**Hand-over after the visit: heater for a wafer reactor**

The customer runs metal-organic vapour deposition reactors and needs a replacement wafer heater: a two-zone filament set, delivered on a square backing for storage and carrying. They expect to take 200 sets a year.

**In the reactor**
- It heats a spinning graphite carrier, 325 mm across, from below to 1,050 °C, with a third more heat in reserve for ramping. A quarter of the power is lost downward through the shields.
- Two current-limited supplies: inner zone 50 V, 550 A; outer zone 25 V, 300 A.
- Four flat-topped current straps of varying width carry it, each with two M3 bolts. From the spindle axis: inner zone x ±9.5, y −125 and −141 mm; outer zone x ±9.5, y 148 and 157 mm. Movable ceramic posts and limit pins are already there.
- A 16 mm spindle turns in the centre and must not be touched. The shield bore is 360 mm.
- Low-pressure hydrogen and nitrogen, with traces of ammonia.
- At least 2.5 mm between live edges when cold. The zones must never touch, even with the bolts at the ends of their play.
- Cold resistance within 10% from set to set, so that nobody retunes.

**In the store**
- Delivered clean and sealed; opened in gloves, without tools.
- Shelf slots are 410 × 410 mm and 10 mm high. At most 2.2 kg.
- Carried by two opposite edges, the sealed pack may sag 3 mm.

**Money:** works cost of €2,500 a set.

**Our side:** a vacuum and furnace parts firm with turning, milling, sheet cutting, brazing, heat treatment and a clean room. We have regular suppliers of graphite, technical ceramics, refractory metals, plastics, coatings and packaging.

**Design reasoning**

## How much heat, through which supply

Graphite with an emissivity of 0.8 at 1,050 °C (1,323 K) radiates 0.8 × 5.67e-8 × 1,323⁴ × 0.083 m² = 11.5 kW from the carrier's top. A third in reserve makes 15.3 kW upward. With a quarter lost downward, the heater needs 15.3/0.75 = 20.4 kW; I take 21 kW.

The rim also loses heat to the cold wall, so the outer zone gets more than its share of area: about 4 kW, against 17 kW inside. Gas cooling comes on top, so I rate the set higher, at 24.7 kW.

## A metal that can glow in hydrogen

| Option | Verdict |
|---|---|
| Bare graphite | Attacked by hot hydrogen and ammonia |
| Molybdenum | Evaporates much faster than tungsten near 2,000 °C |
| Rhenium | Stays ductile after heating, but one 327 mm square of 1 mm sheet weighs 2.2 kg, at well over €1,000 a kilo |
| **Tungsten** | Takes the heat at a fraction of rhenium's price; brittle when cold after its first heat |

The cost target settles it: tungsten. The price is a heater that can't be retightened or moved once it has been hot.

## Six tracks, because of volts and amps

Both inner straps stand at the near rim. A plain spiral would end at the hub, where there is no strap. So the inner filament is a mirrored serpentine: in from the left pad, round the spindle opening, out to the right pad. It is one path without branches.

It fills the space from 12.5 to 146.5 mm radius, with 4 mm slots. Taking hot tungsten at 0.63 µΩ·m, I compare track counts at 17 kW:

| Tracks, sheet | Track width | Hot resistance | Needs | Limit |
|---|---|---|---|---|
| 4, 1 mm | 30.5 mm | 0.038 Ω | 670 A | 550 A: fails |
| **6, 1 mm** | 19 mm | 0.094 Ω | 40 V, 425 A | passes |
| 8, 1 mm | 13.3 mm | 0.18 Ω | 55 V | 50 V: fails |
| 6, 0.5 mm | 19 mm | 0.19 Ω | 57 V | 50 V: fails |
| 6, 2 mm | 19 mm | 0.047 Ω | 600 A | 550 A: fails |

Six tracks in 1 mm sheet it is. The path is 2.83 m long, and 43 V gives 43²/0.094 = 19.7 kW.

The outer zone is a split ring of 327 mm outside diameter, so it reaches the carrier's rim. It is 9 mm wide and 0.97 m long: 0.97 × 0.70/9 = 0.075 Ω hot, and 19.4 V gives 5 kW. At 19 mm wide it would need about 340 A for 4 kW, more than its supply gives.

## Where the current crowds

Current hugs the inside of a hairpin. A plain slot end has a radius of only 2 mm there. I open each of the ten ends into a 9 mm keyhole, blended into the slot with 1.5 mm radii. The inner edge gets longer and there is no notch to start a crack. The track narrows from 19 to 16.5 mm at the turn, which makes it the hottest place.

The mirrored hairpins nearest the hub come closest to each other, at 3 mm.

## Two zones that grow toward each other

The inner filament is bolted at the near side and the ring at the far side. Hot, the inner one grows about 1%, so its far edge moves 276 × 0.0097 = 2.7 mm toward the ring's tabs. Bolt play lets it skew as well. Growth and skew together take about 5 mm at the tabs, so a gap of 4 mm, like the slots, could close. I leave 7 mm there. Along the rest of the ring, skew alone takes 5 mm when cold. There 7 mm would leave only 2 mm, less than the 2.5 mm asked, so I leave 8 mm.

The ring's inner bolts lie inside its bore, so its tabs reach inward, toward the two far hairpins. To keep the 7 mm there, those hairpins stand further from the centre line, and the tab corners facing them have a 5.5 mm radius.

## Terminals

All eight holes are 3.4 mm, the medium fit for M3, with at least 3.3 mm of metal round each. A section through a pad's two holes keeps 19 mm², as much as a track.

The straps vary in width, so the underside stays one ground plane. Only the top is lapped, 0.02 mm deep, to seat the bolt heads. Each land runs out over 2 mm and leaves no step.

## A pack in which nothing can rattle

A lidded box leaves little room for foam in a 10 mm slot. Instead, a clear film is drawn down over the filaments under vacuum. Over 620 cm² of metal, the outside air presses with about 6 kN, against 12 N of weight.

Under the film lie two plastic sheets, a 350 mm board on a 370 mm base. A single sheet would put the seal on the face that the filaments slide across. With two, the seal lies 3 mm lower and the ring slides over it. Pushed 25 mm, the ring overhangs the base by 3.5 mm, where a fingertip can catch its edge.

Aluminium sheets as thick as these would bring the pack to 3.3 kg, and thinner ones still wouldn't weld to a plastic film. Polypropylene keeps it at 1.9 kg and welds to a polypropylene film. Two 3 mm sheets, pressed together as one, sag about 1.5 mm between two edges; two 2 mm sheets would sag 4.5 mm.

Vents under every keyhole and bolt hole, and one in the centre, let out air that the film would trap.

## Pieces and processes

At 200 sets a year, no piece justifies a die.

| Piece | Material | Process | What it asks of the shape |
|---|---|---|---|
| Inner filament | Tungsten, ground sheet | Laser cut, stress relieved flat, lands lapped, edges polished, vacuum cleaned | One thickness; slots wider than the sheet is thick; round inside corners |
| Outer filament | Same sheet | Same, cut round the inner one | Same |
| Backing board | Grey polypropylene | Laser cut, washed | Stock thickness, through holes only, rounded corners |
| Base sheet | Natural polypropylene | Laser cut, washed | Plain outline |
| Cover film | Polypropylene, 0.15 mm | Bought on the roll, formed over the set | Flat border to seal to |

Cutting both filaments from one sheet saves a second blank of tungsten.

## Order of assembly

1. Clean everything; measure both resistances.
2. Centre the board on the base and spot weld it ultrasonically under its corners.
3. Lay on the inner filament, then the ring round it.
4. Lay the film over, draw out the air, and seal a 3 mm seam round the board. The film's corners stay free as peel tabs.

## Check against the brief

| Target | Verdict |
|---|---|
| 1,050 °C and a third in reserve | To be tested: an estimated 18.2 kW goes up, 15.3 needed |
| Supplies | Met by calculation: 43 V, 457 A and 19.4 V, 259 A |
| Straps | Met: eight 3.4 mm holes on the given pattern |
| 2.5 mm between live edges, cold | Met by calculation: 3 mm at the hub, and 8 − 5 = 3 mm between the zones if both are skewed by all their bolt play |
| Zones never touch | To be tested, see below |
| Spindle | Met by calculation: 4.5 mm cold, about 2 mm hot with full bolt play |
| 360 mm shield bore | Met by calculation: the hot ring stays within 171 mm of the axis |
| Hydrogen, nitrogen, ammonia | To be tested over life |
| Resistance within 10% | To be tested on each set; ground sheet serves it |
| Clean, opened in gloves | To be tested: peel force, and the grip on the ring's edge |
| Slot and mass | Met: 370 × 370 × 7.2 mm, 1.9 kg |
| 3 mm sag | Met by calculation: 1.5 mm while sealed |
| €2,500 | Not costed; served by tungsten, one shared sheet, laser cutting and plain plastic sheets |

**Weak spots**
- With both filaments skewed against each other, an estimated 2 mm is left between the zones when hot, at the tabs, and 1.35 mm beside the ring if the ring is cold. That leaves out the reactor's limit pins. The fitter must centre both before tightening.
- Tungsten will probably last fewer heating cycles than rhenium.
- The serpentine is too limp to lift by its rim. It has to slide off the board onto the posts.

design.py (build123d, millimetres) builds the pieces and their assembly, and ends with product, the parts list, where each made piece names the folder of its shop programs. Its other words: bodies: what moves as one, the first standing still; joins: how the copies of a body hold; joints: a tree, each at 0 in the pose drawn; after: joints that move first; loose: taken away before the rest moves; flexible: thin and springy; order: each copy with the way it comes from, and how far; show: about six seconds of the product at work; flexes: a piece that bends as the hinge; part_of: the larger machine; yearly: how many are made in a year; spec: the ratings, loads, sizes and flows of such a product.

FILE: design.py
"""Two-zone wafer heater filament set, vacuum packed on the square backing that it is stored and carried on."""
from math import acos, degrees, sqrt

from build123d import *

# Both filaments
METAL = "tungsten"
SHEET = 1  # bought ground, so that a current strap of any width lies flat on its underside
BOLT_HOLE = 3.4  # ISO 273 medium, for the M3 bolts of the reactor's current straps
BOLT_X = 9.5
LAND_X = 14.5  # the lapped lands under the bolt heads reach this far from the centre line
LAND_DEPTH = 0.02  # off the top face only
RUN_OUT = 2  # a land rises to the face over this length and leaves no notch
CORNER_R = 1.5

# Inner filament
TRACKS = 6
TRACK = 19
SLOT = 4
PITCH = TRACK + SLOT
HUB_R = 12.5  # opening for the wafer carrier's spindle
RIM_R = HUB_R + TRACKS * PITCH - SLOT
TURN_R = TRACK + SLOT / 2
TURNS_X = (22.5, 24, 25.5, 27, 30.5)  # centre line to each hairpin's middle; the last stands back from the ring's tab
KEYHOLE = 9
PAD_GAP = 6
PAD_Y = -120  # the pads' inner edge
PAD_BOLTS_Y = (-125, -141)

# Outer filament
RING_R = 163.5  # the bore clears the inner filament by 8 mm, of which bolt play can take 5 mm
RING_WIDTH = 9
RING_BORE_R = RING_R - RING_WIDTH
TAB_GAP = 8
TAB_WIDTH = 11
TAB_Y = 142.5  # the tabs' inner edge
TAB_R = 3
TAB_RELIEF_R = 5.5  # the corner that faces a hairpin: the zones keep 7 mm here, for growth and bolt play
TAB_BOLTS_Y = (148, 157)

# Backing and film: packaging only, never heated; the filaments slide off the board to go into the reactor
BOARD = 350
BOARD_T = 3
BOARD_R = 5
HUB_VENT = 5
VENT = 3
BORDER = 10
BASE = BOARD + 2 * BORDER
BASE_T = 3
BASE_R = 4
FILM = 0.15
FILM_GAP = 0.03  # under the film, wherever it isn't sealed; the vacuum closes it
SEAM = 3  # width of the heat seal
SEAM_OFFSET = 2  # from the board's edge
FILAMENT_Z = BASE_T + BOARD_T

# Hairpins of the right half, from the hub outward: on the far and the near side in turn
SLOT_RADII = [HUB_R + TURN_R + i * PITCH for i in range(TRACKS - 1)]
TURN_ANGLES = [(-1) ** i * degrees(acos(x / r)) for i, (x, r) in enumerate(zip(TURNS_X, SLOT_RADII))]
TURNS = [Vector(r, 0).rotate(Axis.Z, angle) for r, angle in zip(SLOT_RADII, TURN_ANGLES)]

# A vent lies under each keyhole and each bolt hole
RIGHT_VENTS = [(turn.X, turn.Y) for turn in TURNS] + [(BOLT_X, y) for y in PAD_BOLTS_Y + TAB_BOLTS_Y]
VENTS = [(side * x, y) for side in (-1, 1) for x, y in RIGHT_VENTS]


def track_arc(centre, inner_r, start, end):
    """A curved length of track between two angles."""
    with BuildSketch(mode=Mode.PRIVATE) as arc:
        with BuildLine():
            inner = CenterArc(centre, inner_r, min(start, end), abs(end - start))
            outer = CenterArc(centre, inner_r + TRACK, min(start, end), abs(end - start))
            Line(inner @ 0, outer @ 0)
            Line(inner @ 1, outer @ 1)
        make_face()
    return arc.sketch


def inner_blank():
    """One serpentine conductor from the left pad, round the hub, to the right pad."""
    pad_angle, pad_turn = TURN_ANGLES[-2], TURNS[-2]
    ends = [-90, *TURN_ANGLES, pad_angle]
    with BuildPart() as filament:
        with BuildSketch() as outline:
            # Pad: it flares round the nearest hairpin, one slot away from it
            with BuildLine():
                flare_r = TURN_R + SLOT
                shoulder = (pad_turn.X - sqrt(flare_r**2 - (PAD_Y - pad_turn.Y) ** 2), PAD_Y)
                tip = (PAD_GAP / 2, -sqrt(RIM_R**2 - (PAD_GAP / 2) ** 2))
                root = PolarLine(Vector(RIM_R - TRACK, 0).rotate(Axis.Z, pad_angle), TRACK, pad_angle)
                RadiusArc(root @ 0, shoulder, flare_r)
                Polyline(shoulder, (PAD_GAP / 2, PAD_Y), tip)
                RadiusArc(root @ 1, tip, RIM_R)
            make_face()
            fillet(outline.vertices().sort_by(Axis.X)[:3], CORNER_R)
            # Tracks and hairpins
            for i in range(TRACKS):
                add(track_arc((0, 0), HUB_R + i * PITCH, ends[i], ends[i + 1]))
            for centre, angle in zip(TURNS, TURN_ANGLES):
                add(track_arc(centre, SLOT / 2, angle, angle + (180 if angle > 0 else -180)))
            # Keyholes spread the current on the inside of each hairpin, and blend into their slots
            with Locations(TURNS):
                Circle(KEYHOLE / 2, mode=Mode.SUBTRACT)
            mouths = [v for v in outline.vertices() for turn in TURNS if (Vector(v) - turn).length < KEYHOLE]
            fillet(mouths, CORNER_R)
            with Locations([(BOLT_X, y) for y in PAD_BOLTS_Y]):
                Circle(BOLT_HOLE / 2, mode=Mode.SUBTRACT)
            mirror(about=Plane.YZ)
        extrude(amount=SHEET)
    return filament.part


def outer_blank():
    """A split ring that heats the carrier's rim, with a tab on each side of its gap."""
    with BuildPart() as filament:
        with BuildSketch() as outline:
            Circle(RING_R)
            Circle(RING_BORE_R, mode=Mode.SUBTRACT)
            with Locations((0, TAB_Y)):
                Rectangle(TAB_GAP + 2 * TAB_WIDTH, RING_BORE_R - TAB_Y, align=(Align.CENTER, Align.MIN))
                Rectangle(TAB_GAP, RING_R, mode=Mode.SUBTRACT)
            # The tabs' roots, their corners toward the hairpins and toward the gap, then the ring's ends
            fillet(outline.vertices().group_by(Axis.Y)[-2], TAB_R)
            fillet(outline.vertices().sort_by_distance((0, TAB_Y))[2:4], TAB_RELIEF_R)
            fillet(outline.vertices().sort_by_distance((0, TAB_Y))[:2], TAB_R)
            fillet(outline.vertices().group_by(Axis.Y)[-1], CORNER_R)
            with Locations([(x, y) for x in (-BOLT_X, BOLT_X) for y in TAB_BOLTS_Y]):
                Circle(BOLT_HOLE / 2, mode=Mode.SUBTRACT)
        extrude(amount=SHEET)
    return filament.part


def lapped(blank, start_y, end_y):
    """A cut blank with the lands of both its terminals, which lie between start_y and end_y."""
    with BuildPart() as filament:
        add(blank)
        with BuildSketch(Plane.XZ.offset(-start_y)):
            Polygon((-LAND_X, SHEET - LAND_DEPTH), (LAND_X, SHEET - LAND_DEPTH),
                    (LAND_X + RUN_OUT, SHEET), (-LAND_X - RUN_OUT, SHEET), align=None)
        extrude(amount=start_y - end_y, mode=Mode.SUBTRACT)
    return filament.part


def make_inner_filament():
    return lapped(inner_blank(), -RIM_R, PAD_Y)


def make_outer_filament():
    return lapped(outer_blank(), TAB_Y, RING_R)


def make_backing_board():
    """Keeps the filaments flat; nothing stands above its face, and its vents let the air out from under the film."""
    with BuildPart() as board:
        with BuildSketch():
            RectangleRounded(BOARD, BOARD, BOARD_R)
        extrude(amount=BOARD_T)
        Hole(HUB_VENT / 2)
        with Locations(VENTS):
            Hole(VENT / 2)
    return board.part


def make_base_sheet():
    """Closes the pack from below and stiffens it; the film is sealed to its border."""
    with BuildPart() as base:
        with BuildSketch():
            RectangleRounded(BASE, BASE, BASE_R)
        extrude(amount=BASE_T)
    return base.part


def grown_outline(blank, amount):
    """The tangent lines and arcs round a flat piece's underside, clockwise, moved outward by amount."""
    edges = []
    for edge in blank.faces().sort_by(Axis.Z)[0].outer_wire().order_edges():
        start, middle, end = (edge @ t + (edge % t).rotate(Axis.Z, 90) * amount for t in (0, 0.5, 1))
        curved = edge.geom_type == GeomType.CIRCLE
        edges.append(Edge.make_three_point_arc(start, middle, end) if curved else Edge.make_line(start, end))
    return edges


def contents(skin):
    """The board and both filaments as one solid without holes, grown upward and sideways by skin."""
    tracks = [Face(Wire(grown_outline(blank, skin))) for blank in (inner_blank(), outer_blank())]
    with BuildPart() as stack:
        with BuildSketch():
            RectangleRounded(BOARD + 2 * skin, BOARD + 2 * skin, BOARD_R + skin)
        extrude(amount=BOARD_T + skin)
        with BuildSketch():
            add(tracks)
        extrude(amount=BOARD_T + SHEET + skin)
    return stack.part


def make_cover_film():
    """Clear skin, drawn down into every slot: the outside air presses each track to the board, and it stays clean."""
    with BuildPart() as film:
        with BuildSketch(Plane.XY.offset(FILM_GAP)):
            RectangleRounded(BASE, BASE, BASE_R)
        extrude(amount=FILM)
        add(contents(FILM_GAP + FILM))
        add(contents(FILM_GAP), mode=Mode.SUBTRACT)
        # The seam runs all round the board, and leaves the film's corners free as peel tabs
        with BuildSketch():
            for reach, mode in ((SEAM_OFFSET + SEAM, Mode.ADD), (SEAM_OFFSET, Mode.SUBTRACT)):
                RectangleRounded(BOARD + 2 * reach, BOARD + 2 * reach, BOARD_R + reach, mode=mode)
        extrude(amount=FILM_GAP)
    return film.part


if __name__ == "__main__":
    assembly = Compound(children=[
        Location((0, 0, 0)) * make_base_sheet(),  # Base sheet-1
        Location((0, 0, BASE_T)) * make_backing_board(),  # Backing board-1
        Location((0, 0, FILAMENT_Z)) * make_inner_filament(),  # Inner filament-1
        Location((0, 0, FILAMENT_Z)) * make_outer_filament(),  # Outer filament-1
        Location((0, 0, BASE_T)) * make_cover_film(),  # Cover film-1
    ])

FILAMENTS = ["Inner filament-1", "Outer filament-1"]
LIFT = 50
PEEL = 170
FROM_ABOVE = {"from": [0, 0, 1], "travel": LIFT}
product = {
    "name": "Two-zone wafer heater filament set",
    "yearly": 200,
    "part_of": "MOCVD wafer reactor",  # only the two filaments go into it
    "pieces": {
        "Inner filament": {"folder": "inner_filament", "material": METAL, "finish": METAL},
        "Outer filament": {"folder": "outer_filament", "material": METAL, "finish": METAL},
        "Backing board": {"folder": "backing_board", "material": "PP", "finish": "#c8c8c8 plastic"},
        "Base sheet": {"folder": "base_sheet", "material": "PP", "finish": "#e6e6e6 plastic"},  # translucent
        # The film comes flat off the roll, and takes its shape from the set in the packing machine
        "Cover film": {"bought": f"peelable clean-room vacuum skin film, PP {FILM} mm", "material": "PP",
                       "finish": "clear", "grams": 20, "flexible": True},
    },
    "bodies": {"backing": [], "film": ["Cover film-1"],
               "inner zone": ["Inner filament-1"], "outer zone": ["Outer filament-1"]},
    "joins": [
        ["Backing board-1", "Base sheet-1", "weld"],  # an ultrasonic spot under each corner, after washing
        ["Cover film-1", "Base sheet-1", "weld"],  # a peelable heat seal round the border, made under vacuum
    ],
    "joints": [
        # Sealed until the set is fitted; then the film is peeled from a near corner and folded back over the far edge
        {"name": "peel film", "type": "hinge", "on": "backing", "moves": "film", "at": [0, BASE / 2, BASE_T + FILM],
         "axis": [-1, 0, 0], "range": [0, PEEL], "flexes": "Cover film-1"},
        # Both filaments are first pushed until the ring overhangs the near edge; only its lift is listed
        {"name": "lift outer zone", "type": "slide", "on": "backing", "moves": "outer zone", "at": [0, 0, FILAMENT_Z],
         "axis": [0, 0, 1], "range": [0, LIFT], "loose": True, "after": {"peel film": PEEL}},
        # The serpentine is never lifted by its rim: it slides over the near edge onto the reactor's posts
        {"name": "slide inner zone", "type": "slide", "on": "backing", "moves": "inner zone", "at": [0, 0, FILAMENT_Z],
         "axis": [0, -1, 0], "range": [0, BOARD], "loose": True, "after": {"peel film": PEEL, "lift outer zone": LIFT}},
    ],
    "order": [
        {"put": ["Base sheet-1"]},
        *[{"put": [copy], **FROM_ABOVE} for copy in ("Backing board-1", *FILAMENTS, "Cover film-1")],
    ],
    "show": [
        {"move": {"peel film": PEEL}, "seconds": 2},
        {"move": {"lift outer zone": LIFT}, "seconds": 2},
        {"move": {"slide inner zone": BOARD}, "seconds": 2},
    ],
    # Ratings hold off the backing, with the pads and tabs bolted to the reactor's straps:
    # inner zone 0.094 ohm hot, 19.7 kW at 43 V; outer zone 0.075 ohm hot, 5 kW at 19.4 V;
    # 18.2 kW goes up to the wafer carrier, and 6.5 kW down through the reactor's shields
    "spec": {
        "size": [BASE, BASE, FILAMENT_Z + SHEET + FILM_GAP + FILM],
        "grams": 1900,
        "volts": 43,  # of the inner zone; the outer zone has a supply of its own
        "watts": 24700,
        "hot": {"Inner filament-1": 1880, "Outer filament-1": 2070},  # in the reactor, never on the backing
        "range_c": [500, 1200],  # of the wafers
        "vacuum": FILAMENTS,
        "mbar": 13,
        "meets": ["H2", "N2", "NH3"],
        # Each of the four current straps takes the two holes of one terminal, from below
        "mates": [[filament, f"holes {abs(a - b)}", [x, (a + b) / 2, FILAMENT_Z], [0, 0, -1]]
                  for filament, (a, b) in zip(FILAMENTS, (PAD_BOLTS_Y, TAB_BOLTS_Y)) for x in (-BOLT_X, BOLT_X)],
    },
}
